**Kick-off: folding hexacopter with rescue parachute**

Fire and rescue services want to fly thermal and survey cameras over roads and crowds. They buy by tender and keep an aircraft for years, so their own staff must be able to change blades and arms, and ready the parachute again, with hand tools. We are to build a six-rotor aircraft of the 900 mm class (measured across opposite rotor axes), with folding arms, retracting legs and a rescue parachute. Plan for 1,000 a year.

**Flying**
- Payload 4.2 kg, battery and camera together; take-off mass no more than 10 kg.
- Full thrust at least 1.5 times take-off weight.
- Power comes from the services' six-cell packs: 22.2 V, 3,000 W at most.
- Cameras hang on two 12 mm round rails, 130 mm between centres. Rotor vibration must not spoil the picture.
- The legs go up within 3 s, and no part of them may then hang below the rails.
- Normal touchdown is at 0.5 m/s.

**Carrying**
- Folded, without battery and camera, it must fit a vehicle locker of 700 x 500 x 700 mm.

**Rescue**
- The parachute fires by itself or on command, at up to 15 m/s. It must work with the flight battery dead, and stop the rotors whatever the flight controller does.
- Descent no faster than 5 m/s. Damage to the aircraft is acceptable.
- Crews make it ready again after use without opening any electronics, and can make it safe on the ground.

**Surroundings**
- -10 to 40 °C, dusty landing sites, damp storage.

This is a premium product: reliability comes before price, but tenders are still compared on price.

We have milling, turning, routing, sheet-metal work and printing in house. Regular suppliers do moulding in plastic and rubber, casting, extrusion, forging, welding, springs, heat treatment, plating and circuit boards.

# The design

## What 4.2 kg in the air asks for

I budget 4.15 kg for the empty aircraft, so it takes off at 8.35 kg, or 82 N. Six rotors at 25 N give 150 N, or 148 N at the power set below.

3,000 W over six motors is 500 W each. The controllers hold each to 488 W, or 22 A at 22.2 V, which leaves some for the electronics. A 400 rpm/V motor gives 9.55/400 = 0.024 N m per ampere, so 0.53 N m against the 0.5 N m the propeller needs. It drives the propeller directly.

## Five choices that fix the layout

| Question | Taken | Alternative | Why it loses |
|---|---|---|---|
| Arm fold | downward | sideways | hinges stand 149 mm apart and an arm reaches 336 mm past its own, so it would cross the next arm |
| Propeller | 381 mm | 432 mm | rotor axes are 450 mm apart; tips would pass at 18 mm instead of 69 |
| Leg hold | crank past dead centre | servo on the leg pivot | a touchdown puts about 40 N m on the pivot; the servo stalls at 2 N m |
| Canopy ejection | gas and piston | spring | 330 g at 5 m/s over 130 mm needs a spring that starts at 63 N and always presses on the lid, whose latches yield at about 40 N |
| Speed controllers | under the motors | in the hub | three phase leads instead of two supply leads would cross every hinge |

## Arms that thrust holds shut

Each arm pivots low on its bracket, with the stop face above the pivot. Thrust makes 25 N x 304 mm = 7.6 N m and presses the root onto the bracket, with about 240 N at its top edge, 32 mm above the pivot. The lock lever only keeps the arm from dropping. Its lip rides on an eccentric face that draws the arm onto the stop, and a sprung cone holds the lever set.

The arm tube is 25 mm outside and 23 inside. Where it leaves the root it sees 25 x 271 / 435 mm³ = 16 MPa. Folded, the blades lie back along the arm and do not reach past the pod.

## Legs that land without the servo

With the leg down, the 15 mm crank lies about 5 degrees past its line with the link. A landing therefore presses it onto a stop pin. With the leg up, the leg's own weight does the same.

Raising takes at most 0.13 kg x 9.81 x 0.338 m = 0.4 N m at the leg. The servo is rated at 0.6 N m, and a spring helps it.

The leg tube, 22 mm outside and 20 inside, is also the only landing spring. It is glass-epoxy, since a phenolic one would see about 110 MPa in a landing on one skid first, and might break. Taking 20 GPa for it, two legs give about 80 N/mm. At 0.5 m/s the peak is 82 + √(82² + 2 x 80 x 1,040) = 498 N, or 249 N a skid. The tube then sees about 103 MPa at its socket. I size the metal linkage for 2,500 N, which a leg that did not flex could send through it.

## A canopy that can fire by itself

The parachute has its own board, sensors and cell. A command, though, reaches it through the flight controller's radio, which needs the flight battery. Its STOP line closes a gate on the power board through which all six throttles pass. A switch on the canister cuts off the igniter and shorts it.

The gas cartridge screws in through the canister's mouth. In the 101 mm bore, 0.05 MPa gives 400 N, an estimate to be tested. The nylon piston has 1.4 mm of play, because growth of one per cent in damp and heat takes 1 mm. A rubber lip closes the gap.

A 3.5 m canopy, with a drag coefficient of 0.8, lowers 8.35 kg at √(2 x 82 / (1.225 x 0.8 x 9.6)) = 4.2 m/s. Opening at 15 m/s pulls about 1,300 N, or 325 N on each of four eyes. They sit in the lower plate, so the pull bypasses the canister and its adapter. Whether the plate's 2 mm of laminate hold them is still to be calculated.

## Keeping rotor shake off the camera

Rails, tray and battery form one frame on twelve silicone dampers, so the battery's mass steadies the camera. Four headed pins catch the frame if dampers tear. Three crossbars tie the rails together.

## Materials and processes at 1,000 a year

| Pieces | Material | Process and what it asks |
|---|---|---|
| Hub, motor and damper plates, tray, crossbars, canister floor | phenolic laminate | routed: flat outlines |
| Arm, skid, rail, mast and canister tubes | phenolic laminate | sawn: plain ends, cross holes |
| Leg tubes | glass-epoxy FR4 | sawn: plain ends, cross holes |
| Arm roots, motor housings, levers, leg fittings and collars, hangers, covers, canister base, piston, lid, blades | PA6-GF30 | moulded: draft, even walls; running and clamping bores machined |
| Hinge brackets, rail clamps | aluminium 6063-T6 | extruded, then milled: constant section |
| Motor bases, posts, blade holders, crank blocks, small bushes | aluminium 6061-T6 | turned or milled |
| Servo cranks | aluminium 7075-T6 | milled, splined |
| Leg cheeks, links, canister adapter | aluminium 5052-H32 | laser cut; cheeks bent |
| Heat sinks, bell caps | aluminium A380 | die-cast: 1.5 degrees of draft |
| Rotor rings | mild steel S235 | turned; carries the magnetic flux |
| Shafts, linkage pins | stainless steel 420 | turned; shafts hardened and ground |
| Blade sleeves | stainless steel 303 | turned |
| Caps, plugs, grommets, piston seal | EPDM | moulded |
| Circuit boards | FR4 | etched, reflowed, coated |

Phenolic does not conduct, so it does not screen the aerials. It is less stiff than carbon laminate: at full thrust the arm's end rises about 4 mm.

Bought in are the motor kits, bearings, servos, dampers, flight controller, satellite receiver, connectors, canopy and gas cartridge.

## Wires through six hinges

Two AWG14 wires and a signal pair run through each bracket and tube. The slack for folding lies coiled in the tube, and a grommet keeps the pull off the solder. The battery's two sockets differ, so it cannot be reversed.

## Building and mending

Motors and arms are built as units. The lower plate takes brackets, boards, legs and payload frame, then the arms are pinned on and plugged in. The top follows with canister and mast, then the locks, the parachute charge and last the blades.

A blade comes off with its holder's two bolts. An arm hangs on one screw and nut, but I plan its change with the top off: sixteen plate screws, six lock screws, the bridle's four nuts and three plugs. Reloading opens only the lid.

## Against the brief

| Target | Verdict |
|---|---|
| 900 mm class | met: rotors at 450 mm radius |
| 4.2 kg payload, 10 kg take-off | not yet shown: 8.35 kg on budget, but a piece-by-piece estimate of 4.95 kg empty gives 9.15 kg, without tethers, arm fuses, thicker crossbars and the parachute's receiver; to be weighed |
| Thrust 1.5 times weight | 1.8 on budget, 1.6 at 9.15 kg, as 488 W a motor leaves about 25 x (488/500)^(2/3) = 24.6 N a rotor; thrust to be tested |
| 22.2 V, 3,000 W | voltage met; power rests on a controller setting and is not yet shown, the draw to be measured: at 500 W each the motors alone would take 6 x 22.5 A x 22.2 V = 2,997 W, and the controllers could give bursts of 40 A each for seconds. They are set to hold each motor to 488 W, bursts included: 6 x 488 = 2,928 W leaves 72 W. The electronics take at most (5 V x 2 A + 6 V x 3 A) / 0.9 = 31 W of that and the supply wires about 26 W, 2,985 W in all. The last 15 W cover an error of only 0.5 per cent in the controllers' shunts, so the setting must come down by whatever more they can err. The setting may slow the answer to gusts |
| 12 mm rails at 130 mm | met |
| Picture free of vibration | to be tested |
| Legs up in 3 s | 169 degrees of crank at 100 degrees/s is 1.7 s; to be tested |
| Legs above the rails | met: lowest point 287 mm up, rail underside 264 mm |
| Touchdown at 0.5 m/s | to be tested; the leg's socket has still to be worked out |
| Locker | met: about 590 x 406 x 606 mm |
| Descent 5 m/s | 4.2 m/s calculated, 4.4 m/s at 9.15 kg; to be tested |
| Independent rescue, safe switch, reloading | self-firing, switch and reloading met by layout; firing to be tested; holding battery and camera as the canopy opens is missed; so is a command with the flight battery dead, for which the parachute board needs a receiver on its own cell |
| Hand-tool repair | met; the arm is slow |
| Years of service | not shown: fatigue of blades and arm roots to be worked out, then run on a rig |
| Heat, cold, dust, damp | to be tested; the motors are open |
| Price | not costed |

Weak spots I accept or must settle:
- A landing on one skid first peaks at 82 + √(82² + 2 x 40 x 1,040) = 382 N. The leg tube then sees about 160 MPa, of some 300 it can bear, and the link 382 x 159 / 28 = 2,200 N, of the 2,500 N it is sized for. The moulded socket, slit at its mouth, takes a bend of 52 N m there, and its strength has still to be worked out. At 9.15 kg these loads rise by 6 per cent, the link's to 2,300 N. A landing under the canopy may break the legs, which the brief accepts.
- The opening canopy loads the payload frame with about 650 N, nearly nine times its load at full thrust. The crossbars, which already see 93 MPa at full thrust with the whole payload on the tray, will not carry that on paper. Even 93 MPa, repeated in flight, is too near the 110 MPa that I would not trust to a phenolic leg: the bars must grow from 3 to 4 mm, which gives 52 MPa. The battery with its tray, and the camera, each need a lasting tether to the lower plate, slack enough to carry no rotor shake past the dampers, worked out for the snatch and proved in a drop test.
- The motor supply has no fuse, since one that blew would stop all six rotors. Each arm's supply needs its own on the power board, so that a short stops one rotor. That is missed: to be worked out are a fuse that carries 22 A, and the 488 / 19.8 = 25 A that a pack run down to 19.8 V may give, breaks what the pack drives into a short and does so before the other five lose their supply, and the board's copper round six of them. Flight on the other five is to be tested, with the parachute as fallback: the opposite rotor must idle for balance, which leaves 4 x 24.6 = 98 N to lift 90 N at 9.15 kg.
- Hover at greatest mass draws about 60 A, which empties a 12 Ah pack in 12 minutes.

The model below does not yet have the tethers, the arm fuses, the thicker crossbars or the parachute's receiver. I hold back its release for all four, and until the strength of the leg's socket and of the plate at the bridle's eyes is worked out.

design.py (build123d, millimetres) builds the pieces and their assembly, and ends with product, the parts list, where each made piece names the folder of its shop programs. Its other words: bodies: what moves as one, the first standing still; joins: how the copies of a body hold; joints: a tree, each at 0 in the pose drawn; stops: copies that meet at the end of a range; loops: pins that close a linkage; springs: their two ends; cables: drawn only; order: each copy with the way it comes from, and how far; show: about six seconds of the product at work; limbs: a latch, tab or flap that bends as part of its piece; yearly: how many are made in a year; spec: the ratings, loads, sizes and flows of such a product; drives: what moves each axis; tools: tool points with their payload; balances: it walks, flies, swims or balances; harnesses: wires and cables with their ends, holds and runs, cut to length; tolerances: datums, sizes and fits that matter, by piece. Part 1 of 4:

FILE: design.py
"""Folding hexacopter of the 900 mm class, with retracting legs and a gas-ejected rescue parachute."""

from math import acos, atan2, cos, degrees, hypot, pi, radians, sin, tan

from build123d import *


DRAFT, CORE_DRAFT, CAST_DRAFT = 1, 0.6, 1.5
SHUT_OFF = 3  # lean of the edges at which a mould's halves shut on each other
LEAD_IN, RUBBER_GRIP = 0.5, 0.3
M3_HOLE, M4_HOLE, M5_HOLE, M4_HEAD_HOLE = 3.4, 4.5, 5.5, 9
M3_SUNK_D = 6.7  # head of ISO 10642
TAPPED_DEPTH = 7  # blind M3 threads
PILOT, PILOT_DEPTH = 2.3, 11.5  # for 2.9 mm thread-forming screws
PIN, PIN_HOLE, PIN_FIT = 4, 4.03, 3.98  # shoulder screws in reamed holes
CLIPS = {4: (3.2, 7, 0.6, 0.7), 6: (5, 11, 0.7, 0.8)}  # DIN 6799, by shaft: groove, outside, thickness, width of the groove
BOARD_T, BOARD_HOLE, BOARD_SPACER = 1.6, 3.2, 4

# Centre frame
ARM_COUNT = 6
PLATE_T, PLATE_R, LOBE_R, LOBE_W = 2, 124, 136, 34
LOWER_Z, HUB_GAP = 392, 42
HUB_FLOOR = LOWER_Z + PLATE_T
UPPER_Z = HUB_FLOOR + HUB_GAP
HUB_TOP = UPPER_Z + PLATE_T
LOWER_WINDOW = [(56, -17, 5), (88, -31, 5), (88, 31, 5), (56, 17, 5)]
UPPER_WINDOW_R, SPOKE_W = (58, 102), 24
POSTS = [(x, y) for y in (-112, 112) for x in (-39, 39)]
POST_D, POST_COLLAR_D, POST_COLLAR_H = 6, 8, 6

# Arm hinge and lock
BRACKET_R, BRACKET_L, BRACKET_W = 122, 20, 30
BRACKET_WALL, BRACKET_FLOOR, BRACKET_ROOF = 3, 5.4, 7
BRACKET_SCREWS = [(126.5, -9.5), (126.5, 9.5)]
HINGE_R, HINGE_Z, LUG_R, LUG_ROUND = 149, 404, 4, 3
LOCK_R, LOCK_TURN, LOCK_CATCH_R = 131, 90, 14.5
LOCK_CAM_R = 12  # the lip rides up this eccentric face of the root, and draws the arm onto its stop
LEVER_W, LEVER_NOSE, LEVER_TAIL, LEVER_H, LEVER_UNDER, LEVER_FLOOR = 14, 19.5, 7.5, 11, 6.5, 2.5
LIP_T, LIP_W, LIP_H = 3, 8, 3.2
LOCK_SHOULDER, LOCK_SPRING_D, LOCK_WIRE = 10, 6.5, 0.8  # the spring presses the lever down with 19 N
LOCK_SPRING_L = LOCK_SHOULDER - PLATE_T - LEVER_FLOOR
DETENT_D, DETENT_H, DETENT_FLANK = 3, 0.7, 55  # a cone under the lever clicks into the plate, and lets go at 0.15 N m
PEG_R, PEG_D = 5.2, 3.2  # stop peg under the lever

# Arm
ARM_RISE, ARM_REACH, TUBE_UP = 2.5, 304, 25
ARM_FOLDS = (78.5, 95, 95, 78.5, 101, 101)  # the side arms come to lie on the legs, the others on the payload frame
ARM_D, TUBE_WALL, GLUE_GAP = 25, 1, 0.1
FITTING_D, FITTING_WALL = 30, 2.5
ROOT_L, ROOT_SEAT, ROOT_EAR_R, ROOT_CHIN, ROOT_MOUTH = 33, 3, 4.5, 8.5, 20
ROOT_BACK = BRACKET_R + BRACKET_L - HINGE_R
ROOT_RIVET, POD_RIVET, RIVET_D, RIVET_HOLE, RIVET_GRIP = 26, -50, 2.4, 2.5, 3.7
SOCKET_START, SOCKET_SEAT, SOCKET_END = -62, -35, -25
GROMMET_AT, GROMMET_L, GROMMET_BORE, GROMMET_DROP = -42, 6, 7.4, 3
ARM_TUBE_L = ARM_REACH + SOCKET_SEAT - ROOT_SEAT

# Motor pod
POD_D, POD_H, POD_RISE, POD_SCREW_R, POD_BOSS_D = 64, 11, 2.5, 28.5, 6.4
POD_LUG_AT, POD_LUG_R, POD_LUG_ANGLE = 30.5, 4.5, 55
MOTOR_PLATE_T = 1.5
SINK_D, SINK_H, SINK_BORE, SINK_POCKET, SINK_WALL, SINK_FINS = 61, 11, 52.4, 3.5, 1.5, 24
SINK_Z = -POD_H - 0.3  # its rim stays clear of the housing, so that its screws clamp the board
ESC_D, ESC_SCREW_R, ESC_SCREW_ANGLE = 51, 22, 75
ESC_PAD, ESC_PAD_T = (20, 26), 1.2  # under the transistors only; the sink's bosses set its squeeze
ESC_INLET_X, PHASE_X, PHASE_Y, PHASE_PITCH = -9, 8.5, -1.5, 9.5  # wire pads
ESC_Z = SINK_Z - SINK_POCKET + ESC_PAD_T

# Outrunner 4114: heights from the underside of its base
MOTOR_D, BASE_D, BASE_T, MOTOR_PCD = 47, 44, 4.5, 25
LEAD_HOLE, LEAD_AT = 8, (11.5, 11.5)
STATOR_D, STATOR_BORE, STACK_H, STACK_Z, SLOTS, POLES = 41, 17, 14, 7.5, 24, 22
SHAFT_D, SHAFT_Z, SHAFT_L = 4, -2, 40
SHAFT_FIT, SHAFT_PRESS = 3.99, 3.97  # the shaft slides in its bearings, so that the wave washer preloads them, and is tight in the bell
BEARING_D, BEARING_W, BEARING_GAP, SPACER_D, SHOULDER_BORE = 13, 5, 13, 12.9, 11  # 624
BEARING_SEAT = 12.986  # N7
BEARING_TOP = 2 * BEARING_W + BEARING_GAP
PRELOAD_GAP = 0.7  # for the wave washer between the bell and the upper bearing
PRELOAD_TOLERANCE = 0.03  # each way, on the lengths of shaft, bell and spacer that set this gap
RING_BORE, RING_Z, RING_H = 45, 5, 19.5
CAP_Z = RING_Z + RING_H
CAP_H, CAP_SEAT_D, CAP_SEAT_H, CAP_BORE, SPIGOT_D, SPIGOT_H = 8.5, 35, 10.5, 41.6, 45.08, 2.8
SEAT_Z = CAP_Z + CAP_SEAT_H
NOSE_Z, NOSE_D, BOLT_BOSS_D, BOLT_BOSS_H, FACING_STOCK = BEARING_TOP + PRELOAD_GAP - CAP_Z, 8.5, 7, 8.5, 0.4
SHAFT_GROOVES = (-CLIPS[SHAFT_D][2], SEAT_Z)  # their lower flanks: one clip under the bearings, one on the bell
FAN_SLOTS, FAN_SLOT_W, FAN_SLOT_Z = 12, 7, 1.5

# Folding propeller 15 x 5.2 inch
PROP_D, PROP_PITCH, PROP_ANGLE = 381, 132, 51
BLADE_BOLT_R, BLADE_ROOT_R, BLADE_ROOT_T, BOLT_HOLE, BLADE_EDGE, WASHER_T = 14, 8.5, 4.5, 3.2, 0.8, 0.5
HOLDER_L, HOLDER_W, HOLDER_T, HOLDER_BLOCK = 42, 14, 2.5, 10
HOLDER_PILOT, CLIP_ROOM_D, CLIP_ROOM_H = 4, 7.5, 0.9
BLADE_GAP = BLADE_ROOT_T + 3 * WASHER_T  # a plain washer on each side of the blade, and a wave washer on top
SLEEVE_SEAT, SLEEVE_D, BLADE_HOLE, SLEEVE_IN_CAP, SLEEVE_IN_HOLDER = 5, 4.96, 5.15, 1.5, 1
SLEEVE_L = SLEEVE_IN_CAP + BLADE_GAP + SLEEVE_IN_HOLDER
BLADE_FOLD = (-104, 108)  # trailing and leading edge against the holder
# radius, leading edge, trailing edge, thickness, share of the full pitch
BLADE_ROWS = [(18, 6.5, -6.5, 4, 0), (26, 6.5, -7.5, 3.9, 0.03), (35, 7.5, -10, 3.6, 0.3), (44, 9, -13, 3.3, 0.65), (54, 10.5, -15, 3, 0.9), (66, 12, -16, 2.8, 1),
              (80, 12.5, -16.5, 2.6, 1), (98, 12.5, -16, 2.4, 1), (116, 12, -15, 2.2, 1), (135, 11, -13.5, 2, 1), (154, 9.5, -11.5, 1.7, 1), (172, 7.5, -9.5, 1.5, 1), (PROP_D / 2, 5.5, -7, 1.2, 1)]

# Landing gear
SKID_X, SKID_Z, SKID_D, SKID_L = 258, 11, 16, 400
SKID_CAP_L, SKID_CAP_END = 30, 3
LEG_D, LEG_LEAN, LEG_L = 22, 28, 338
LEG_LIFT = 90 - LEG_LEAN
LEG_X, LEG_Z = SKID_X - LEG_L * sin(radians(LEG_LEAN)), SKID_Z + LEG_L * cos(radians(LEG_LEAN))
CLAMP_D, CLAMP_BORE, CLAMP_CORE, CLAMP_SLIT = 28, 22.05, 21.2, 1.5
PINCH_R, PINCH_W, PINCH_H = 17.5, 10, 10
LEG_SEAT, LEG_SOCKET_L, LEG_KEY, KEY_D, PIVOT_BOSS_R = 13, 46, 19, 3, 4.5
TEE_SEAT, TEE_H, TEE_L, TEE_SLEEVE_D = 14, 36, 30, 21.5
TEE_KEY, KEY_L = 20, 26  # a pin at each end of the tube keeps the skid from turning
LEG_TUBE_L = LEG_L - LEG_SEAT - TEE_SEAT
COLLAR_D, UPPER_COLLAR, LOWER_COLLAR = 27, (65, 28), (199, 17)  # distance from the pivot, length
BASE_SHEET, BASE_BEND, BASE_GAP, BASE_EDGE, BASE_X = 2.66, 3, 31, 1, (74, 146)
BASE_SCREWS = [(84, -8), (84, 8)]
SPRING_AT, SPRING_Y, SPRING_SPACER = (112, 376), 10.5, 4
CHEEK_Y, CHEEK_HOLE = BASE_GAP / 2 + BASE_SHEET, PIN + 0.1
SPOT_Y, SPOT_D = 17.4, 10  # spot faces for the heads and nuts of the leg's pins
CHEEK_SCREWS, CHEEK_PINS = [BASE_SCREWS[1], BRACKET_SCREWS[1]], [(LEG_X, LEG_Z), SPRING_AT]

# Low-profile servo with a 25-tooth spline, and its linkage
SERVO_X, SERVO_Z = 126, 344
SERVO_L, SERVO_W, SERVO_UP, SERVO_DOWN, SERVO_AXIS = 40.4, 20, 10, 16.7, 10.1
SERVO_EARS, SERVO_EAR_T, SERVO_SPACER = 54.5, 2.5, 9.5
SERVO_MID = SERVO_AXIS - SERVO_L / 2
SERVO_HOLES = [(SERVO_MID + x * 49.5 / 2, y * 5) for x in (-1, 1) for y in (-1, 1)]
SERVO_Y = -CHEEK_Y - SERVO_SPACER - SERVO_EAR_T
SPLINE_D, SPLINE_ROOT, SPLINE_TEETH, SPLINE_Z, SPLINE_H = 5.9, 5.4, 25, 12, 3.4
CRANK_L, CRANK_R, CRANK_T, CRANK_BORE = 15, 6, 5.5, 7.3
CRANK_BUSH, JOURNAL_D = (10, 12, 10), 9.96  # ISO 3547 bush in an H7 seat: bore, outside, length
CRANK_REST, CRANK_TURN = -91, 169  # at both ends it lies past its line with the link, so that the leg presses it onto a stop
BLOCK_L, BLOCK_W, BLOCK_T, BLOCK_FILLET = 56, 26, 8, 6.5
STOP_D, STOP_L, STOP_HOLE, STOP_ARMS = 3, 12, 2.98, (5.6, 8.5)
STOPS = [tuple(Vector(arm, side * (CRANK_R + STOP_D / 2)).rotate(Axis.Z, CRANK_REST + turn))[:2] for arm, side, turn in zip(STOP_ARMS, (-1, 1), (0, CRANK_TURN))]
FORK_DOWN, FORK_OUT, FORK_GAP, FORK_W, LINK_T, EYE_R = 22.5, 20.5, 3, 12, 2.66, 5.5
CRANK_H = -SERVO_Y - SPLINE_Z - FORK_GAP / 2  # from the servo's spline to the link
JOURNAL_L = CRANK_H - CRANK_T
LINK_HOLE, LINK_FIT, LINK_PRESS, PIN_HEAD_D, PIN_HEAD_T, PIN_END = 6, 5.96, 6.03, 8, 1, 2  # the link's two pins
CRANK_PIN_SEAT = CRANK_T - PIN_HEAD_T
CRANK_PIN_GRIP, LINK_PIN_GRIP = CRANK_PIN_SEAT + FORK_GAP, FORK_W + SPRING_SPACER + 1.1


def fork_pin(lean):
    """x and z of the link's lower pin, with the leg so many degrees off plumb."""
    return (LEG_X + FORK_DOWN * sin(radians(lean)) + FORK_OUT * cos(radians(lean)), LEG_Z - FORK_DOWN * cos(radians(lean)) + FORK_OUT * sin(radians(lean)))


FORK_X, FORK_Z = fork_pin(LEG_LEAN)
KNEE_X, KNEE_Z = SERVO_X + CRANK_L * cos(radians(CRANK_REST)), SERVO_Z + CRANK_L * sin(radians(CRANK_REST))
LINK_L = hypot(FORK_X - KNEE_X, FORK_Z - KNEE_Z)
SPRING_L = hypot(SPRING_AT[0] - FORK_X, SPRING_AT[1] - FORK_Z)

# Damped payload frame
RAIL_X, RAIL_Z, RAIL_D, RAIL_Y = 65, 270, 12, (-119, 191)
RAIL_CLAMP_W, RAIL_CLAMP_L, RAIL_CLAMP_TOP, RAIL_CLAMP_JAW, RAIL_CLAMP_SCREW, RAIL_CLAMP_BORE = 27, 14, 8, 5.5, 10, 12.03
WING_Z = RAIL_Z + RAIL_CLAMP_TOP
WING_Y, CROSSBAR_Y, CROSSBAR_W, CROSSBAR_T, TRAY_SCREW_X = 82, (-112, 12, 184), 12, 3, 30
TRAY_Z = WING_Z + CROSSBAR_T
DAMPER_X, DAMPER_D, DAMPER_H = 110, 10, 10
DAMPERS = [(-10, 66), (10, 66), (0, 96)]
CATCH_Y, CATCH_D, CATCH_HEAD_D, CATCH_HEAD_T, CATCH_PLAY = 119, 6, 13, 1.5, 1.5
CATCH_L = DAMPER_H + PLATE_T + CATCH_PLAY
WING = [(-59, 68, 2), (-18, 68, 2), (-16, 58, 3), (17, 58, 3), (19, 108, 8), (8, 141, 5), (-8, 141, 5), (-19, 108, 8), (-19, 96, 2), (-59, 96, 2)]
FOOT_Z = WING_Z - DAMPER_H
HEEL_L, HEEL_H, FOOT_T, TRAY_T = 20, 12.5, 3, 3  # the hangers' heels keep the dampers' overhang from prising the screws
FOOT = [(-11, 27, 3), (11, 27, 3), (16, 64, 8), (16, 76, 8), (7, 126, 5), (-7, 126, 5), (-16, 76, 8), (-16, 64, 8)]
HANGER_Y, HANGER_T, HANGER_WALL = 48, 8, 2.5
HANGER = [(72, LOWER_Z, 3), (72, 309, 6), (98, 282, 3), (98, FOOT_Z, 3), (122, FOOT_Z, 3), (122, 277, 4), (88, 313, 1), (121, 313, 4), (121, LOWER_Z, 3)]
HANGER_TOP_SCREWS, HANGER_FOOT_SCREWS = (86, 103), (DAMPER_X - 6.5, DAMPER_X + 6.5)
TRAY_HALF = [(25, -155, 4), (37, -124, 4), (49, -108, 6), (50, -40, 4), (58, -26, 4), (58, 6, 2), (51, 6, 2), (51, 23, 3)]
TRAY_SLOT, TRAY_SLOT_Y = (48, 16), (-7, -52, -97)

# Electrics in the hub
VOLTS, ARM_AMPS, HOVER_AMPS = 22.2, 22, 60  # six cells; one motor at full power; the whole at its greatest mass
POWER_D, POWER_T, HUB_SCREW_R, OUTLET_R = 92, 2, 24, 36.5
SIGNAL_AZIMUTHS, CONTROL_AZIMUTH, GEAR_AZIMUTH, RESCUE_AZIMUTH = (18, 42, 138, 198, 258, 282), 330, 214, 156
BATTERY_PADS, BATTERY_HOLE = [(7, 36.5), (-7, 36.5)], 4.2
POWER_Z = HUB_FLOOR + BOARD_SPACER
TIE_MOUNT_R, TIE_MOUNT_W, TIE_MOUNT_H = 95, 12.5, 3.6
COVER_D, COVER_LEG, COVER_T, COVER_RIM = 70, 12, 2, 2
COVER_TOP = POWER_Z + POWER_T + COVER_LEG + COVER_T
CONTROLLER, CONTROLLER_PAD_T = (54, 39, 14), 1
CONTROLLER_SOCKETS = {"hub": (0, -8, 12), "satellite": (90, 14, 6), "lamp": (270, 0, 2)}  # JST GH: side, offset, pins
COAX_Y, COAX_D, COAX_H = 12, 2, 1.2  # a U.FL socket in each end
AERIAL, AERIAL_X, AERIAL_Z = (36, 7, 1), 96, 345
LEG_BOARD, LEG_BOARD_Y, LEG_BOARD_PITCH, SERVO_HEADER_X = (66, 44), 10, (58, 36), 14
INLET_X, INLET_Y, INLET_UP, INLET_D, INLET_L, INLET_COLLAR = 11, 110, 9, 12, 28, 6
INLET_WAIST, INLET_SPLIT, INLET_SCREW_X = 8, 0.4, 21.5
GNSS, MAST_AT, MAST_D, MAST_L = (22, 20, 7), (0, 113), 8, 140  # the mast stands behind the canister
MAST_FLANGE_D, MAST_FLANGE_T, MAST_SPIGOT_L, MAST_SCREW_R = 21, 2.5, 14, 7.5
GNSS_Z = HUB_TOP + MAST_L + 2 * MAST_FLANGE_T
EYE_X, EYE_Y, EYE_UP, EYE_WASHER = 73, 66, 10.5, (5.3, 15, 1)  # the bridle's four eyes stand round the centre of mass, beside the hangers
LAMP_AT, LAMP_D, LAMP_BARREL = (0, -110), 13, 6

# Parachute: heights from the canister's underside
ADAPTER_T, ADAPTER_TIP_R, ADAPTER_TIP_W, ADAPTER_WAIST_R, ADAPTER_BORE, ADAPTER_SCREW_R = 3.04, 98, 22, 73, 70, 90
CAN_Z = HUB_TOP + ADAPTER_T
CAN_D, CAN_WALL, CAN_H = 104, 1.5, 165
CAN_BORE = CAN_D - 2 * CAN_WALL
LID_D, LID_H, LID_T, LID_SEAT, TETHER_R = 108, 29, 2, 7, 47.5
CAN_TUBE_L = CAN_H - LID_SEAT - PLATE_T
LATCH_IN, LATCH_R, LATCH_W, LATCH_T, LATCH_WINDOW_W = 52.6, 59, 12, 2, 7
LATCH_GAP, LATCH_BEVEL = 19, 30  # the skirt's gap at the rim, and the bevel of the arm's outer edges
BARB, BARB_W, BARB_Z, LATCH_HOLE, LATCH_PRELOAD, LID_PLAY = 1.3, 3, 23.5, 6, 0.3, 0.1
LATCH_HOLE_Z, LATCH_ROOT, LATCH_BEND = CAN_H - BARB_Z - LATCH_PRELOAD - 2.6, 45, 4.5
BRIDLE_D, BRIDLE_GAP = 3, 18
BAY_H, BAY_WALL, DECK_T, BAY_PAD, CAN_SCREW_R = 26, 2.5, 3, 5, 41
DECK_Z = PLATE_T + BAY_H
BUTTON_Z, BUTTON_D, PANEL_PITCH, BUTTON_HEAD_D = 14, 12, 0.75, 17
SOCKET_D, SOCKET_PITCH = 8, 1  # M8 circular connector
SAFETY_AZIMUTH, SAFETY_D, SAFETY_PAD, SAFETY_CASE, SAFETY_BUSH, SAFETY_PIVOT, SAFETY_THROW = 68, 6, 2.5, (13.2, 7.9, 9.7), 9, 6.9, 25  # toggle switch
SAFETY_LUG, SAFETY_LUG_PITCH = (0.8, 2, 4.2), 4.7
PANEL_T, PANEL_NUT_T = CAN_WALL + BAY_PAD, 2
BUSH_D, BUSH_L, BUSH_FLANGE_D, BUSH_FLANGE_T, CARTRIDGE_THREAD, CARTRIDGE_PITCH, CARTRIDGE_SEAL_T = 16, 11, 24, 2, 8, 1, 1
BUSH_SEAT, CARTRIDGE_STUD, CONTACT_STUD, CONTACT_HEAD = 7, 9, 4, 3
PISTON_H, PISTON_WALL, PISTON_PLAY, SEAL_H, SEAL_LIP_Z, SEAL_PRELOAD = 60, 2.2, 1.4, 4, 0.6, 0.55  # the play lets damp, warm nylon swell
PISTON_FLOOR, PISTON_FLOOR_T, DOME_D, DOME_H, BLEED_D, BLEED_R = 4.5, 1.8, 34, 25, 1.2, 35
LANYARD_EYE_UP = 8
PISTON_Z = DECK_Z + SEAL_H
CANOPY_Z = PISTON_Z + PISTON_FLOOR + PISTON_FLOOR_T
STROKE = CAN_H - LID_SEAT - DECK_Z
CHUTE_BOARD, CHUTE_BOARD_X, CHUTE_BOARD_DROP, CHUTE_BOARD_SCREWS = (30, 46), -26, 3, [(0, -19), (0, 19)]
CHUTE_BOARD_Z = DECK_Z - DECK_T - CHUTE_BOARD_DROP
PORT_AT, PORT_D = (-26, -8), 15  # for sounder and barometer
CELL, CELL_X = (25, 32, 5), 30

UP, DOWN = (Align.CENTER, Align.CENTER, Align.MIN), (Align.CENTER, Align.CENTER, Align.MAX)
CUT = Mode.SUBTRACT
X, Y, Z = Vector(1, 0, 0), Vector(0, 1, 0), Vector(0, 0, 1)


def slope(length, angle=DRAFT):
    return length * tan(radians(angle))


def polar(radius, angle):
    return radius * cos(radians(angle)), radius * sin(radians(angle))


def ring_of(radius, count, start=0):
    return [polar(radius, start + 360 * k / count) for k in range(count)]


def on_arms(points):
    """The points of the first arm station, repeated at all six."""
    return [tuple(Vector(p).rotate(Axis.Z, 360 * k / ARM_COUNT))[:2] for k in range(ARM_COUNT) for p in points]


def facing(origin, way, x_dir=None):
    """A place whose z axis points that way."""
    return Plane(origin, x_dir=x_dir, z_dir=way).location


def outline(corners, plane=Plane.XY):
    """A sketch through corners (x, y) or (x, y, corner radius)."""
    turn = sum(a[0] * b[1] - b[0] * a[1] for a, b in zip(corners, corners[1:] + corners[:1]))
    with BuildSketch(plane) as sketch:
        Polygon(*[c[:2] for c in (corners if turn > 0 else corners[::-1])], align=None)
        for x, y, radius in (c for c in corners if len(c) == 3):
            fillet(sketch.vertices().sort_by_distance((x, y, 0))[0], radius)
    return sketch.sketch


def oblong(x0, x1, y0, y1, plane=Plane.XY):
    return outline([(x0, y0), (x1, y0), (x1, y1), (x0, y1)], plane)


def half_section(*corners):
    """The (radius, z) section of a round piece."""
    return outline(list(corners), Plane.XZ)


def boss(start, way, d, length, draft=0, mode=Mode.ADD):
    """A round feature that narrows by its draft, or widens by a negative one."""
    with Locations(facing(start, way)):
        if draft:
            Cone(d / 2, d / 2 - slope(length, draft), length, align=UP, mode=mode)
        else:
            Cylinder(d / 2, length, align=UP, mode=mode)


def bore(start, way, d, length, draft=0):
    boss(start, way, d, length, draft, CUT)


def lead_in(start, way, d):
    bore(start, way, d + 2 * LEAD_IN, 2 * LEAD_IN, 45)


def tapped_end(z, way, point=(0, 0)):
    bore((*point, z), way, 3, TAPPED_DEPTH)
    bore((*point, z), way, 2.5, TAPPED_DEPTH + 1.3)


def holes(points, d):
    with Locations(*points):
        Circle(d / 2, mode=CUT)


POD_LUGS = [polar(POD_LUG_AT, s * POD_LUG_ANGLE) for s in (-1, 1)]
ESC_SCREWS = [polar(ESC_SCREW_R, s * ESC_SCREW_ANGLE) for s in (-1, 1)]
POD_SCREWS = POD_LUGS + [polar(POD_SCREW_R, angle) for angle in (135, -135)]
MOTOR_SCREWS = ring_of(MOTOR_PCD / 2, 4)
BLADE_BOLTS = ring_of(BLADE_BOLT_R, 2)
HUB_SCREWS = ring_of(HUB_SCREW_R, 3, 30)
CAN_SCREWS = ring_of(CAN_SCREW_R, 4, 45)
ADAPTER_SCREWS = ring_of(ADAPTER_SCREW_R, ARM_COUNT)
QUARTERS = [(1, 1), (-1, -1), (1, -1), (-1, 1)]
HANGER_MID = HANGER_Y + HANGER_T / 2
HANGER_SCREWS = [(sx * x, sy * HANGER_MID) for sx, sy in QUARTERS for x in HANGER_TOP_SCREWS]
HANGER_PILOTS = [(x - DAMPER_X, LOWER_Z - FOOT_Z, -1) for x in HANGER_TOP_SCREWS] + [(x - DAMPER_X, 0, 1) for x in HANGER_FOOT_SCREWS]
LEG_BASE_SCREWS = [(s * x, y) for s in (1, -1) for x, y in BASE_SCREWS]
LEG_BOARD_HOLES = [(sx * LEG_BOARD_PITCH[0] / 2, sy * LEG_BOARD_PITCH[1] / 2) for sx, sy in QUARTERS]
LEG_BOARD_SCREWS = [(x, LEG_BOARD_Y + y) for x, y in LEG_BOARD_HOLES]
INLET_SCREWS = [(s * INLET_SCREW_X, INLET_Y) for s in (-1, 1)]
BRIDLE_EYES = [(sx * EYE_X, sy * EYE_Y) for sx, sy in QUARTERS]
MAST_HOLES = ring_of(MAST_SCREW_R, 2)
MAST_SCREWS = [(MAST_AT[0] + x, MAST_AT[1] + y) for x, y in MAST_HOLES]
STOP_HOLES = [(x, s * z) for x, z in STOPS for s in (-1, 1)]  # one of each pair serves the right leg, the other the left
TRAY_SCREWS = [(s * TRAY_SCREW_X, y) for y in CROSSBAR_Y[:2] for s in (-1, 1)]
SPLINE = [polar((SPLINE_ROOT if k % 2 else SPLINE_D) / 2, 180 * k / SPLINE_TEETH) for k in range(2 * SPLINE_TEETH)]


# ---------------------------------------------------------------- centre frame


def hub_outline():
    with BuildSketch() as sketch:
        Circle(PLATE_R)
        with PolarLocations(LOBE_R - LOBE_W / 2, ARM_COUNT):
            Rectangle(LOBE_W, LOBE_W)
        fillet(sketch.vertices(), 4)
        holes(on_arms(BRACKET_SCREWS) + POSTS, M3_HOLE)
    return sketch.sketch


def make_lower_plate():
    with BuildPart() as plate:
        with BuildSketch():
            add(hub_outline())
            window = outline(LOWER_WINDOW)
            with PolarLocations(0, ARM_COUNT, 30):
                add(window, mode=CUT)
            holes(HANGER_SCREWS + LEG_BASE_SCREWS + HUB_SCREWS + LEG_BOARD_SCREWS + INLET_SCREWS, M3_HOLE)
            holes(BRIDLE_EYES, M5_HOLE)
        extrude(amount=PLATE_T)
    return plate.part


def make_upper_plate():
    with BuildSketch() as windows:
        Circle(UPPER_WINDOW_R[1])
        Circle(UPPER_WINDOW_R[0], mode=CUT)
        with PolarLocations(PLATE_R / 2, ARM_COUNT):
            Rectangle(PLATE_R, SPOKE_W, mode=CUT)
        fillet(windows.vertices(), 6)
    with BuildSketch() as track:  # the lock's peg runs in it, and the open lever's detent rests in it
        with BuildLine(mode=Mode.PRIVATE) as path:
            CenterArc((0, 0), PEG_R, 181.5, LOCK_TURN - 3)
        SlotArc(path.edge(), PEG_D + 0.3)
    with BuildPart() as plate:
        with BuildSketch():
            add(hub_outline())
            add(windows.sketch, mode=CUT)
            with PolarLocations(LOCK_R, ARM_COUNT):
                add(track.sketch, mode=CUT)
            holes(ring_of(LOCK_R, ARM_COUNT), PIN + 0.1)
            holes(on_arms([(LOCK_R, PEG_R)]), DETENT_D)
            holes(ADAPTER_SCREWS + MAST_SCREWS, M3_HOLE)
            holes(CAN_SCREWS, M4_HEAD_HOLE)  # the canister lifts off with its adapter
            holes([PORT_AT], PORT_D)
            holes([LAMP_AT], LAMP_BARREL + 0.1)
        extrude(amount=PLATE_T)
    return plate.part


def bracket_section():
    """The extruded box, across the arm."""
    inner = BRACKET_W / 2 - BRACKET_WALL
    with BuildSketch() as section:
        with Locations((0, HUB_GAP / 2)):
            RectangleRounded(BRACKET_W, HUB_GAP, 0.5)
        add(outline([(-inner, BRACKET_FLOOR, 0.5), (inner, BRACKET_FLOOR, 0.5), (inner, HUB_GAP - BRACKET_ROOF, 0.5), (-inner, HUB_GAP - BRACKET_ROOF, 0.5)]), mode=CUT)
    return section.sketch


def make_hinge_bracket():
    x, z = HINGE_R - BRACKET_R, HINGE_Z - HUB_FLOOR
    side = [(0, 0), (BRACKET_L, 0), (BRACKET_L, z - LUG_R), (x + LUG_R, z - LUG_R, LUG_ROUND), (x + LUG_R, z + LUG_R, LUG_ROUND), (BRACKET_L, z + LUG_R), (BRACKET_L, HUB_GAP), (0, HUB_GAP)]
    with BuildPart() as bracket:
        extrude(Plane.YZ * bracket_section(), x + LUG_R)
        extrude(outline(side, Plane.XZ.offset(-BRACKET_W)), 2 * BRACKET_W, mode=Mode.INTERSECT)
        bore((x, -BRACKET_W / 2, z), Y, PIN_HOLE, BRACKET_W)
        for r, y in BRACKET_SCREWS:
            bore((r - BRACKET_R, y, 0), Z, 3, HUB_GAP)
        bore((LOCK_R - BRACKET_R, 0, HUB_GAP), -Z, 3, BRACKET_ROOF)
    return bracket.part


def make_post():
    r, collar, low, high = POST_D / 2, POST_COLLAR_D / 2, (HUB_GAP - POST_COLLAR_H) / 2, (HUB_GAP + POST_COLLAR_H) / 2
    with BuildPart() as post:
        revolve(half_section((0, 0), (r - 0.3, 0), (r, 0.3), (r, low - 1), (collar, low), (collar, high), (r, high + 1), (r, HUB_GAP - 0.3), (r - 0.3, HUB_GAP), (0, HUB_GAP)), Axis.Z)
        for z, way in ((0, Z), (HUB_GAP, -Z)):
            tapped_end(z, way)
    return post.part


def make_lock_lever():
    middle, length = (LEVER_NOSE - LEVER_TAIL) / 2, LEVER_NOSE + LEVER_TAIL
    under = Plane.XY.offset(LEVER_UNDER)
    with BuildPart() as lever:
        with BuildSketch(under):
            with Locations((middle, 0)):
                RectangleRounded(length, LEVER_W + 1, 4)
        extrude(amount=LEVER_H - LEVER_UNDER, taper=2 * DRAFT)
        fillet(lever.edges().group_by(Axis.Z)[-1], 1)
        boss((0, 0, LEVER_UNDER), -Z, LEVER_W, LEVER_UNDER, DRAFT)
        with BuildSketch(under):  # the lip that hooks into the arm root
            with Locations((LOCK_CATCH_R + LIP_T / 2, 0)):
                SlotOverall(LIP_W, LIP_T, rotation=90)
        extrude(amount=-LIP_H)
        boss((-PEG_R, 0, 0), -Z, PEG_D, PLATE_T - 0.3)
        boss((0, PEG_R, 0), -Z, DETENT_D, DETENT_H, DETENT_FLANK)
        bore((0, 0, LEVER_FLOOR), Z, 8.8, LEVER_H, -DRAFT)
        bore((0, 0, 0), Z, PIN + 0.2, LEVER_FLOOR)
    return lever.part


def make_hub_cover():
    r, top = COVER_D / 2, COVER_LEG + COVER_T
    with BuildPart() as cover:
        revolve(half_section((0, COVER_LEG), (r - 2.1, COVER_LEG), (r - 2, COVER_LEG - COVER_RIM), (r, COVER_LEG - COVER_RIM), (r - 0.1, top, 1), (0, top)), Axis.Z)
        for x, y in HUB_SCREWS:
            boss((x, y, 0), Z, 5.8, COVER_LEG, -DRAFT)
            bore((x, y, 0), Z, PILOT, COVER_LEG - 1, CORE_DRAFT)
    return cover.part


def make_inlet_holder():
    """Two of these, face to face on z = 0, clamp the battery sockets by their waists."""
    split, width = Plane.XY.offset(INLET_SPLIT / 2), INLET_WAIST - 0.2
    high = INLET_UP - INLET_SPLIT / 2
    with BuildSketch(split) as plan:
        SlotCenterToCenter(2 * INLET_SCREW_X, width)
    with BuildPart() as holder:
        extrude(oblong(-INLET_SCREW_X, INLET_SCREW_X, -width, width, split), FITTING_WALL)
        for side in (-1, 1):
            boss((side * INLET_X, -width, 0), Y, INLET_D + 2 * FITTING_WALL, 2 * width)
            extrude(oblong(side * (INLET_X + 3), side * (INLET_SCREW_X + width), -width, width, split), high, taper=DRAFT)
        extrude(plan.sketch, high, taper=DRAFT, mode=Mode.INTERSECT)
        for side in (-1, 1):
            bore((side * INLET_X, -width, 0), Y, INLET_D, 2 * width)
            bore((side * INLET_SCREW_X, 0, INLET_UP), -Z, M3_HOLE, high, -CORE_DRAFT)
    return holder.part


def make_mast():
    with BuildPart() as mast:
        tube(MAST_D, MAST_L)
    return mast.part


def make_mast_flange():
    """One is bonded into each end of the mast."""
    r, spigot, top = MAST_FLANGE_D / 2, (MAST_D - GLUE_GAP) / 2 - TUBE_WALL, MAST_FLANGE_T + MAST_SPIGOT_L
    with BuildPart() as flange:
        revolve(half_section((0, 0), (r, 0), (r, MAST_FLANGE_T), (spigot, MAST_FLANGE_T), (spigot, top - LEAD_IN), (spigot - LEAD_IN, top), (0, top)), Axis.Z)
        for point in MAST_HOLES:
            bore(point, Z, M3_HOLE, MAST_FLANGE_T)
    return flange.part


def round_board(d, thickness, screws, hole):
    with BuildPart() as board:
        with BuildSketch():
            Circle(d / 2)
            holes(screws, hole)
        extrude(amount=thickness)
    return board.part


def oblong_board(size, screws, hole):
    with BuildPart() as board:
        with BuildSketch():
            RectangleRounded(*size, 3)
            holes(screws, hole)
        extrude(amount=BOARD_T)
    return board.part


def make_power_board():
    with BuildPart() as board:
        add(round_board(POWER_D, POWER_T, HUB_SCREWS, BOARD_HOLE))
        for point in BATTERY_PADS:
            bore(point, Z, BATTERY_HOLE, POWER_T)
    return board.part


def make_speed_controller():
    return round_board(ESC_D, BOARD_T, ESC_SCREWS, BOARD_HOLE)


def make_leg_board():
    return oblong_board(LEG_BOARD, LEG_BOARD_HOLES, BOARD_HOLE)


def make_parachute_board():
    return oblong_board(CHUTE_BOARD, CHUTE_BOARD_SCREWS, 2.5)


# ---------------------------------------------------------------- arm


def root_mouth():
    """The cable way from the hub into the tube."""
    half, top, start = ROOT_MOUTH / 2 + 2, TUBE_UP + ROOT_MOUTH / 2 + 0.5, ROOT_BACK - 1
    with BuildPart() as mouth:
        extrude(outline([(-half, 7.5, 1), (half, 7.5, 1), (half, top, half - 0.5), (-half, top, half - 0.5)], Plane.YZ.offset(start)), ROOT_SEAT - FITTING_WALL - start, taper=DRAFT)
        boss((ROOT_SEAT, 0, TUBE_UP), -X, ROOT_MOUTH, FITTING_WALL, -2)
    return mouth.part


def make_arm_root(machined=True):
    """The hinge axis is y, the tube runs along x."""
    half, ear = FITTING_D / 2, BRACKET_W / 2 - BRACKET_WALL - 0.1
    back, level = ROOT_BACK, Rot(0, ARM_RISE, 0)
    below, top = Plane.XY.offset(-ROOT_EAR_R - 1), TUBE_UP + half + 1
    side = [(back + slope(top, ARM_RISE), top), (back + slope(2, ARM_RISE), 2), (-ROOT_EAR_R, 1), (-ROOT_EAR_R + 0.2, -ROOT_EAR_R, 4), (ROOT_EAR_R - 0.2, -ROOT_EAR_R, 4),
            (ROOT_EAR_R, 2.5), (ROOT_L, ROOT_CHIN), (ROOT_L, top)]
    with BuildPart() as pockets:  # cored from below
        for s in (-1, 1):
            extrude(outline([(ROOT_SEAT, s * 1.2), (ROOT_L - 2, s * 1.2), (ROOT_L - 2, s * 12.4), (6.5, s * 12.4), (6.5, s * 8.8), (ROOT_SEAT, s * 8.8)], below), TUBE_UP, taper=DRAFT)
        bore((back, 0, TUBE_UP), X, FITTING_D, ROOT_L - back)
    with BuildPart() as groove:  # for the lock's lip
        with Locations(level * Pos(LOCK_R - HINGE_R, 0, HUB_TOP + LEVER_UNDER - LIP_H - 0.2 - HINGE_Z)):
            Cone(LOCK_CATCH_R + LIP_T + 0.5, LOCK_CATCH_R + LIP_T + 0.8, 4, align=UP)
            with Locations((LOCK_CATCH_R - LOCK_CAM_R, 0)):
                Cylinder(LOCK_CAM_R, 4, align=UP, mode=CUT)
    with BuildPart() as root:
        with BuildSketch(Plane.YZ.offset(back - 1)):
            with BuildLine():
                ThreePointArc((half, TUBE_UP), (0, TUBE_UP + half), (-half, TUBE_UP))
                Polyline((-half, TUBE_UP), (-half + slope(FITTING_D), TUBE_UP - FITTING_D), (half - slope(FITTING_D), TUBE_UP - FITTING_D), (half, TUBE_UP))
            make_face()
        extrude(amount=ROOT_L - back + 2)
        extrude(outline(side, Plane.XZ.offset(-FITTING_D)), 2 * FITTING_D, mode=Mode.INTERSECT)
        room = LUG_R + 0.5
        for s in (-1, 1):  # room for the bracket's lugs, and the gaps between the three ears
            extrude(oblong(back - 2, room + 0.3, s * (ear - 0.15), s * FITTING_D, below), room + ROOT_EAR_R + 1, taper=CORE_DRAFT, mode=CUT)
            extrude(oblong(back - 2, room, s * 1.2, s * 8.8, below), room + ROOT_EAR_R + 1, taper=DRAFT, mode=CUT)
        add(pockets.part, mode=CUT)
        add(groove.part, mode=CUT)
        bore((ROOT_SEAT, 0, TUBE_UP), X, ARM_D + GLUE_GAP, ROOT_L - ROOT_SEAT, -CORE_DRAFT)
        lead_in((ROOT_L, 0, TUBE_UP), -X, ARM_D + 0.5)
        add(root_mouth(), mode=CUT)
        if machined:
            bore((0, -half, 0), Y, PIN_HOLE, FITTING_D)
            bore((ROOT_RIVET, -half, TUBE_UP), Y, RIVET_HOLE, FITTING_D)
    return root.part


def tube(d, length, wall=TUBE_WALL):
    Cylinder(d / 2, length, align=UP)
    Cylinder(d / 2 - wall, length, align=UP, mode=CUT)


def make_arm_tube():
    with BuildPart() as arm:
        tube(ARM_D, ARM_TUBE_L)
        bore((0, -ARM_D, ROOT_RIVET - ROOT_SEAT), Y, RIVET_HOLE, 2 * ARM_D)
        bore((-ARM_D, 0, ARM_REACH + POD_RIVET - ROOT_SEAT), X, RIVET_HOLE, 2 * ARM_D)
    return arm.part


def make_arm_grommet():
    """Sits tight in the end of the tube, and keeps the pull of folding off the solder joints."""
    r = ARM_D / 2 - TUBE_WALL + RUBBER_GRIP
    with BuildPart() as grommet:
        revolve(half_section((0, 0), (r, 0), (r - 0.1, GROMMET_L - 1), (r - 0.8, GROMMET_L), (r - 2, GROMMET_L), (r - 2.3, 2), (0, 2)), Axis.Z)
        boss((GROMMET_DROP, 0, 0), Z, GROMMET_BORE + 4, GROMMET_L, 2)
        bore((GROMMET_DROP, 0, 0), Z, GROMMET_BORE, GROMMET_L)
    return grommet.part


def pod_outline():
    """A circle whose rim runs out tangentially to the two screw lugs."""
    r = POD_D / 2
    flank = degrees(acos((r - POD_LUG_R) / POD_LUG_AT))
    with BuildSketch() as sketch:
        with BuildLine():
            for lug, angle in zip(POD_LUGS, (-POD_LUG_ANGLE, POD_LUG_ANGLE)):
                tip = CenterArc(lug, POD_LUG_R, angle - flank, 2 * flank)
                Line(polar(r, angle - flank), tip @ 0)
                Line(tip @ 1, polar(r, angle + flank))
            CenterArc((0, 0), r, flank - POD_LUG_ANGLE, 2 * (POD_LUG_ANGLE - flank))
            CenterArc((0, 0), r, POD_LUG_ANGLE + flank, 360 - 2 * (POD_LUG_ANGLE + flank))
        make_face()
    return sketch.sketch


def pod_room():
    """The room inside the motor housing's ring, between its screw bosses."""
    with BuildPart() as room:
        boss((0, 0, 0), -Z, POD_D - 2 * FITTING_WALL - 0.5, POD_H, -DRAFT)
        for point in POD_SCREWS:
            bore(point, -Z, POD_BOSS_D, POD_H, DRAFT)
    return room.part


def pod_bore():
    """The tube's seat, and the cable way from it into the ring."""
    seat = Plane.YZ.offset(SOCKET_SEAT)
    with BuildPart() as core:
        boss((SOCKET_SEAT, 0, -POD_RISE), -X, ARM_D + GLUE_GAP, SOCKET_SEAT - SOCKET_START, -CORE_DRAFT)
        boss((SOCKET_START, 0, -POD_RISE), X, ARM_D + 3 * LEAD_IN, 2 * LEAD_IN, 45)
        boss((SOCKET_SEAT, 0, -POD_RISE), X, ARM_D - 1.5, 1.5, DRAFT)
        extrude(outline([(-11.5, -1.2, 1), (-11.3, -5, 6), (-9.3, -9.3, 2), (9.3, -9.3, 2), (11.3, -5, 6), (11.5, -1.2, 1)], seat), 9, taper=DRAFT)
        extrude(outline([(-9, 2, 1), (9, 2, 1), (4.5, 7.5, 3), (-4.5, 7.5, 3)], seat), 7.5, taper=DRAFT)
    return core.part


def make_motor_housing(machined=True):
    """The motor plate lies on z = 0; the arm comes from -x."""
    half, parting = FITTING_D / 2 + 1, Plane.XY.offset(-POD_RISE)
    with BuildPart() as housing:
        boss((SOCKET_START, 0, -POD_RISE), X, FITTING_D, SOCKET_END - SOCKET_START)
        extrude(outline([(SOCKET_END, 0), (SOCKET_END + 1, half), (SOCKET_END - 1, half)], Plane.XZ), half, both=True, mode=CUT)
        for s in (-1, 1):  # ribs from the socket's flanks into the ring
            extrude(outline([(SOCKET_START + 1, s * 13), (SOCKET_START + 1, s * 15.6), (-33, s * half), (-24, s * 20), (-24, s * 13)], parting), -4.5, taper=DRAFT)
        bore((0, 0, -POD_H), -Z, SINK_D + 1, half, -5)
        for high in (POD_RISE, POD_RISE - POD_H):
            extrude(parting * pod_outline(), high, taper=DRAFT)
        add(pod_room(), mode=CUT)
        add(pod_bore(), mode=CUT)
        for s, (x, y) in zip((-1, 1), ESC_SCREWS):  # the heat sink's bosses clamp the speed controller against these
            boss((x, y, 0), -Z, POD_BOSS_D, -ESC_Z - BOARD_T, DRAFT)
            extrude(Rot(0, 0, s * ESC_SCREW_ANGLE) * oblong(ESC_SCREW_R, POD_D / 2 - 1.5, -1, 1), 1 - POD_H, taper=DRAFT)
        for point in POD_SCREWS + ESC_SCREWS:
            bore(point, -Z, PILOT + 0.15, -ESC_Z, CORE_DRAFT)
        if machined:
            bore((POD_RIVET, 0, -POD_RISE - half), Z, RIVET_HOLE, 2 * half)
    return housing.part


def make_motor_plate():
    with BuildPart() as plate:
        with BuildSketch():
            add(pod_outline())
            notch = FITTING_D / 2 + 0.5
            add(outline([(-POD_D, -notch), (SOCKET_END + 1, -notch, 2), (SOCKET_END + 1, notch, 2), (-POD_D, notch)]), mode=CUT)
            holes(POD_SCREWS, M3_HOLE)
            holes(MOTOR_SCREWS, M3_HOLE)
            holes([(0, 0)], CLIPS[SHAFT_D][1] + 2)
            holes([LEAD_AT], LEAD_HOLE + 3)
        extrude(amount=MOTOR_PLATE_T)
    return plate.part


def sink_room():
    with BuildPart() as room:
        boss((0, 0, -SINK_H), Z, SINK_D - 4, SINK_H - SINK_POCKET - SINK_WALL, 2 * CAST_DRAFT)
    return room.part


def make_heat_sink():
    """Its rim lies on z = 0; the speed controller sits in the dish, and air passes the slots to the ribs under it."""
    r, under = SINK_D / 2, -SINK_POCKET - SINK_WALL
    with BuildPart() as slot:
        extrude(oblong(r - 2.9, r + 1, -1.3, 1.3), SINK_WALL - SINK_H, taper=2)
    with BuildPart() as rib:
        extrude(oblong(8, r - 1, -0.9, 0.9, Plane.XY.offset(under)), 1 - SINK_H - under, taper=2 * CAST_DRAFT)
    with BuildPart() as fence:  # round the thermal pad
        for margin, corner, draft, mode in ((3.2, 2.5, 10, Mode.ADD), (0.2, 1, -10, CUT)):
            with BuildSketch():
                RectangleRounded(ESC_PAD[0] + margin, ESC_PAD[1] + margin, corner)
            extrude(amount=ESC_PAD_T / 2, taper=draft, mode=mode)
    with BuildPart() as sink:
        revolve(half_section((0, -SINK_POCKET), (SINK_BORE / 2 - 0.2, -SINK_POCKET, 0.5), (SINK_BORE / 2, 0), (r - slope(SINK_H, CAST_DRAFT), 0), (r, -SINK_H), (0, -SINK_H)), Axis.Z)
        add(sink_room(), mode=CUT)
        with PolarLocations(0, SINK_FINS, 180 / SINK_FINS):
            add(slot.part, mode=CUT)
        with PolarLocations(0, SINK_FINS // 2):
            add(rib.part)
        with Locations((PHASE_X, PHASE_Y, -SINK_POCKET)):
            add(fence.part)
        for x, y in ESC_SCREWS:
            boss((x, y, ESC_PAD_T - SINK_POCKET), -Z, POD_BOSS_D - 0.4, ESC_PAD_T, -10)
            bore((x, y, under), Z, M3_HOLE, SINK_WALL + ESC_PAD_T, -3)
    return sink.part


# ---------------------------------------------------------------- motor and propeller

MOTOR_BASE_OUTSIDE = [(BASE_D / 2, BASE_T - LEAD_IN), (BASE_D / 2 - LEAD_IN, BASE_T), (10, BASE_T), (10, STACK_Z), (STATOR_BORE / 2 - 0.02, STACK_Z),
                      (STATOR_BORE / 2 - 0.02, BEARING_TOP + 1 - LEAD_IN), (STATOR_BORE / 2 - LEAD_IN, BEARING_TOP + 1)]
MOTOR_BASE_INSIDE = [(SHOULDER_BORE / 2, BEARING_TOP + 1), (SHOULDER_BORE / 2, BEARING_TOP), (BEARING_SEAT / 2, BEARING_TOP), (BEARING_SEAT / 2, 0.3), (BEARING_SEAT / 2 + 0.3, 0)]


def make_motor_base():
    with BuildPart() as base:
        revolve(half_section((BASE_D / 2, 0), *MOTOR_BASE_OUTSIDE, *MOTOR_BASE_INSIDE), Axis.Z)
        for point in MOTOR_SCREWS:
            bore(point, Z, 3, BASE_T)
        bore(LEAD_AT, Z, LEAD_HOLE, BASE_T)
    return base.part


def make_bearing_spacer():
    with BuildPart() as spacer:
        tube(SPACER_D, BEARING_GAP, (SPACER_D - SHOULDER_BORE) / 2)
    return spacer.part


def clip_groove(d, z):
    groove, _, _, width = CLIPS[d]
    revolve(half_section((groove / 2, z), (d, z), (d, z + width), (groove / 2, z + width)), Axis.Z, mode=CUT)


def make_motor_shaft():
    with BuildPart() as shaft:
        Cylinder(SHAFT_FIT / 2, SHAFT_L, align=UP)
        chamfer(shaft.edges().filter_by(GeomType.CIRCLE), 0.3)
        for z in SHAFT_GROOVES:
            clip_groove(SHAFT_D, z - SHAFT_Z)
    return shaft.part


def make_rotor_ring():
    with BuildPart() as ring:
        tube(MOTOR_D, RING_H, (MOTOR_D - RING_BORE) / 2)
    return ring.part


def cap_room():
    r, seat = CAP_BORE / 2, CAP_SEAT_D / 2 - 2
    with BuildPart() as room:
        revolve(half_section((0, -SPIGOT_H - 1), (r, -SPIGOT_H - 1), (r - 0.5, CAP_H - 2, 0.8), (seat, CAP_H - 2), (seat - 0.5, CAP_SEAT_H - 2), (0, CAP_SEAT_H - 2)), Axis.Z)
    return room.part

def make_bell_cap(machined=True):
    """Its vanes throw cooling air out through the slots. The shoulder on the rotor ring is z = 0."""
    # The built bell is balanced with putty between the vanes, and the blades are paired by weight
    r, seat, ceiling, stock = MOTOR_D / 2, CAP_SEAT_D / 2, CAP_SEAT_H - 1, 0 if machined else FACING_STOCK
    spigot = [(SPIGOT_D / 2 - 0.3, -SPIGOT_H), (SPIGOT_D / 2, LEAD_IN - SPIGOT_H), (SPIGOT_D / 2, 0)] if machined else [(r - 0.6, -SPIGOT_H), (r - 0.4, 0)]
    with BuildPart() as vane:
        extrude(oblong(4, CAP_BORE / 2 + 0.5, -0.9, 0.9, Plane.XY.offset(ceiling)), 3 - ceiling, taper=2)
        extrude(oblong(seat - 1, r, -2, 2, Plane.XY.offset(CAP_H - 1)), 3, mode=CUT)
    with BuildPart() as slot:
        extrude(oblong(seat + 1, r + 2, -FAN_SLOT_W / 2, FAN_SLOT_W / 2, Plane.XY.offset(CAP_H)), FAN_SLOT_Z - CAP_H, taper=3)
    with BuildPart() as cap:
        revolve(half_section((0, -SPIGOT_H), *spigot, (r, 0), (r - slope(CAP_H, CAST_DRAFT), CAP_H, 1), (seat + 0.3, CAP_H), (seat, CAP_SEAT_H + stock), (0, CAP_SEAT_H + stock)), Axis.Z)
        add(cap_room(), mode=CUT)
        with PolarLocations(0, FAN_SLOTS, 180 / FAN_SLOTS):
            add(slot.part, mode=CUT)
        with PolarLocations(0, FAN_SLOTS // 2):
            add(vane.part)
        boss((0, 0, NOSE_Z - stock), Z, NOSE_D, ceiling - NOSE_Z, -CAST_DRAFT)
        for x, y in BLADE_BOLTS:
            boss((x, y, CAP_SEAT_H - BOLT_BOSS_H), Z, BOLT_BOSS_D, BOLT_BOSS_H - 1, -2)
        if machined:
            bore((0, 0, NOSE_Z), Z, SHAFT_PRESS, CAP_SEAT_H - NOSE_Z)
            for x, y in BLADE_BOLTS:
                bore((x, y, 0), Z, 3, CAP_SEAT_H)
                bore((x, y, CAP_SEAT_H), -Z, SLEEVE_SEAT, SLEEVE_IN_CAP)
    return cap.part


def make_blade_holder():
    with BuildPart() as holder:
        with BuildSketch(Plane.XY.offset(BLADE_GAP)):
            RectangleRounded(HOLDER_L, HOLDER_W, 2)
            holes(BLADE_BOLTS, BOLT_HOLE)
        extrude(amount=HOLDER_T)
        Box(HOLDER_BLOCK, HOLDER_W, BLADE_GAP, align=UP)
        bore((0, 0, 0), Z, SHAFT_D + 0.1, HOLDER_PILOT)
        bore((0, 0, 0), Z, CLIP_ROOM_D, CLIP_ROOM_H)
        for x, y in BLADE_BOLTS:
            bore((x, y, BLADE_GAP), Z, SLEEVE_SEAT, SLEEVE_IN_HOLDER)
    return holder.part


def make_blade_sleeve():
    """The blade swings on it; seated in bell and holder, it takes the blade's pull and the bolt's preload."""
    return make_ring(BOLT_HOLE, SLEEVE_D, SLEEVE_L)


def blade_twist(radius, share):
    """Rise of the chord for each mm across the blade."""
    return share * PROP_PITCH / (2 * pi * radius)


def aerofoil(radius, lead, trail, thickness, share):
    swell, belly = thickness - BLADE_EDGE, 0.5 - 0.4 * share
    form = [(lead + (trail - lead) * along, full) for along, full in ((0, 0), (0.1, 0.65), (0.33, 1), (0.66, 0.7), (1, 0))]
    back = [(y, y * blade_twist(radius, share) + BLADE_EDGE / 2 + swell * (1 - belly) * full) for y, full in form]
    face = [(y, y * blade_twist(radius, share) - BLADE_EDGE / 2 - swell * belly * full) for y, full in form]
    with BuildSketch(Plane.YZ.offset(radius - BLADE_BOLT_R)) as section:
        with BuildLine():
            Spline(*back)
            Line(back[-1], face[-1])
            Spline(*face[::-1])
            Line(face[0], back[0])
        make_face()
    return section.sketch


def make_blade_ccw():
    with BuildPart() as blade:
        loft([aerofoil(*row) for row in BLADE_ROWS])
        Cylinder(BLADE_ROOT_R, BLADE_ROOT_T, rotation=(0, 0, 180))
        Hole(BLADE_HOLE / 2)
    return blade.part


def make_blade_cw():
    with BuildPart() as blade:
        mirror(make_blade_ccw(), Plane.XZ)
    return blade.part


# ---------------------------------------------------------------- landing gear


def cheek_outline():
    """In x and the depth under the lower plate, from the end of the bend."""
    start, pivot, servo = BASE_BEND + BASE_SHEET, LOWER_Z - LEG_Z, LOWER_Z - SERVO_Z
    with BuildSketch() as cheek:
        add(outline([(BASE_X[0], start), (BASE_X[1], start), (BASE_X[1], servo + 15, 5), (LEG_X + 14, servo + 15, 4), (LEG_X + 6, pivot + 8, 6), (LEG_X - 8, pivot + 8, 6), (BASE_X[0], servo + 8, 10)]))
        holes([(SERVO_X, servo)], CRANK_BUSH[1] + 0.3)
        holes([(SERVO_X + x, servo + y) for x, y in SERVO_HOLES], M3_HOLE)
    return cheek.sketch


def make_leg_cheek_a():
    """Two of these angles, face to face under the lower plate, carry a leg and its servo."""
    inner, deep, end = BASE_GAP / 2, BASE_BEND + BASE_SHEET, Plane.YZ.offset(BASE_X[0])
    with BuildPart() as cheek:
        extrude(outline([(BASE_EDGE, 0), (CHEEK_Y, 0, deep), (CHEEK_Y, -deep - 1), (inner, -deep - 1), (inner, -BASE_SHEET, BASE_BEND), (BASE_EDGE, -BASE_SHEET)], end), BASE_X[1] - BASE_X[0])
        extrude(Plane((0, inner, 0), x_dir=X, z_dir=Y) * cheek_outline(), BASE_SHEET)
        for point in CHEEK_SCREWS:
            bore(point, -Z, M3_HOLE, BASE_SHEET)
        for x, z in CHEEK_PINS:
            bore((x, inner, z - LOWER_Z), Y, CHEEK_HOLE, BASE_SHEET)
            bore((x, SPOT_Y, z - LOWER_Z), Y, SPOT_D, BASE_SHEET)
    return cheek.part


def make_leg_cheek_b():
    with BuildPart() as cheek:
        mirror(make_leg_cheek_a(), Plane.XZ)
    return cheek.part


def crank_outline():
    with BuildSketch() as sketch:
        SlotCenterPoint((CRANK_L / 2, 0), (CRANK_L, 0), 2 * CRANK_R)
    return sketch.sketch


def make_servo_crank():
    with BuildPart() as crank:
        Cylinder(JOURNAL_D / 2, JOURNAL_L, align=UP)
        extrude(Plane.XY.offset(JOURNAL_L) * crank_outline(), CRANK_T)
        extrude(outline(SPLINE), SPLINE_H, mode=CUT)
        bore((0, 0, SPLINE_H), Z, CRANK_BORE, CRANK_H)
        bore((CRANK_L, 0, JOURNAL_L), Z, LINK_HOLE, CRANK_T)
        bore((CRANK_L, 0, JOURNAL_L), Z, PIN_HEAD_D + 0.2, PIN_HEAD_T)
    return crank.part


def pin_profile(grip, seat=0):
    """Radius and z, from the tip to the head; the seat is pressed in."""
    r, tip, head = LINK_FIT / 2, grip + PIN_END, PIN_HEAD_D / 2
    shank = [(r, seat), (LINK_PRESS / 2, seat - LEAD_IN), (LINK_PRESS / 2, 0)] if seat else [(r, 0)]
    return [(r - 0.3, tip), (r, tip - 0.3), *shank, (head, 0), (head, -PIN_HEAD_T)]


def headed_pin(grip, seat=0):
    with BuildPart() as pin:
        revolve(half_section((0, grip + PIN_END), *pin_profile(grip, seat), (0, -PIN_HEAD_T)), Axis.Z)
        clip_groove(LINK_HOLE, grip)
    return pin.part


def make_crank_pin():
    return headed_pin(CRANK_PIN_GRIP, CRANK_PIN_SEAT)


def make_link_pin():
    return headed_pin(LINK_PIN_GRIP)


def block_outline():
    inboard, outboard = SERVO_MID - BLOCK_L / 2, SERVO_MID + BLOCK_L / 2
    return outline([(inboard, 0, 0.5), (outboard, 0, 0.5), (outboard, -BLOCK_T, 0.5), (inboard + BLOCK_T, -BLOCK_T, BLOCK_FILLET), (inboard + BLOCK_T, -BASE_GAP, 0.5), (inboard, -BASE_GAP, 0.5)])
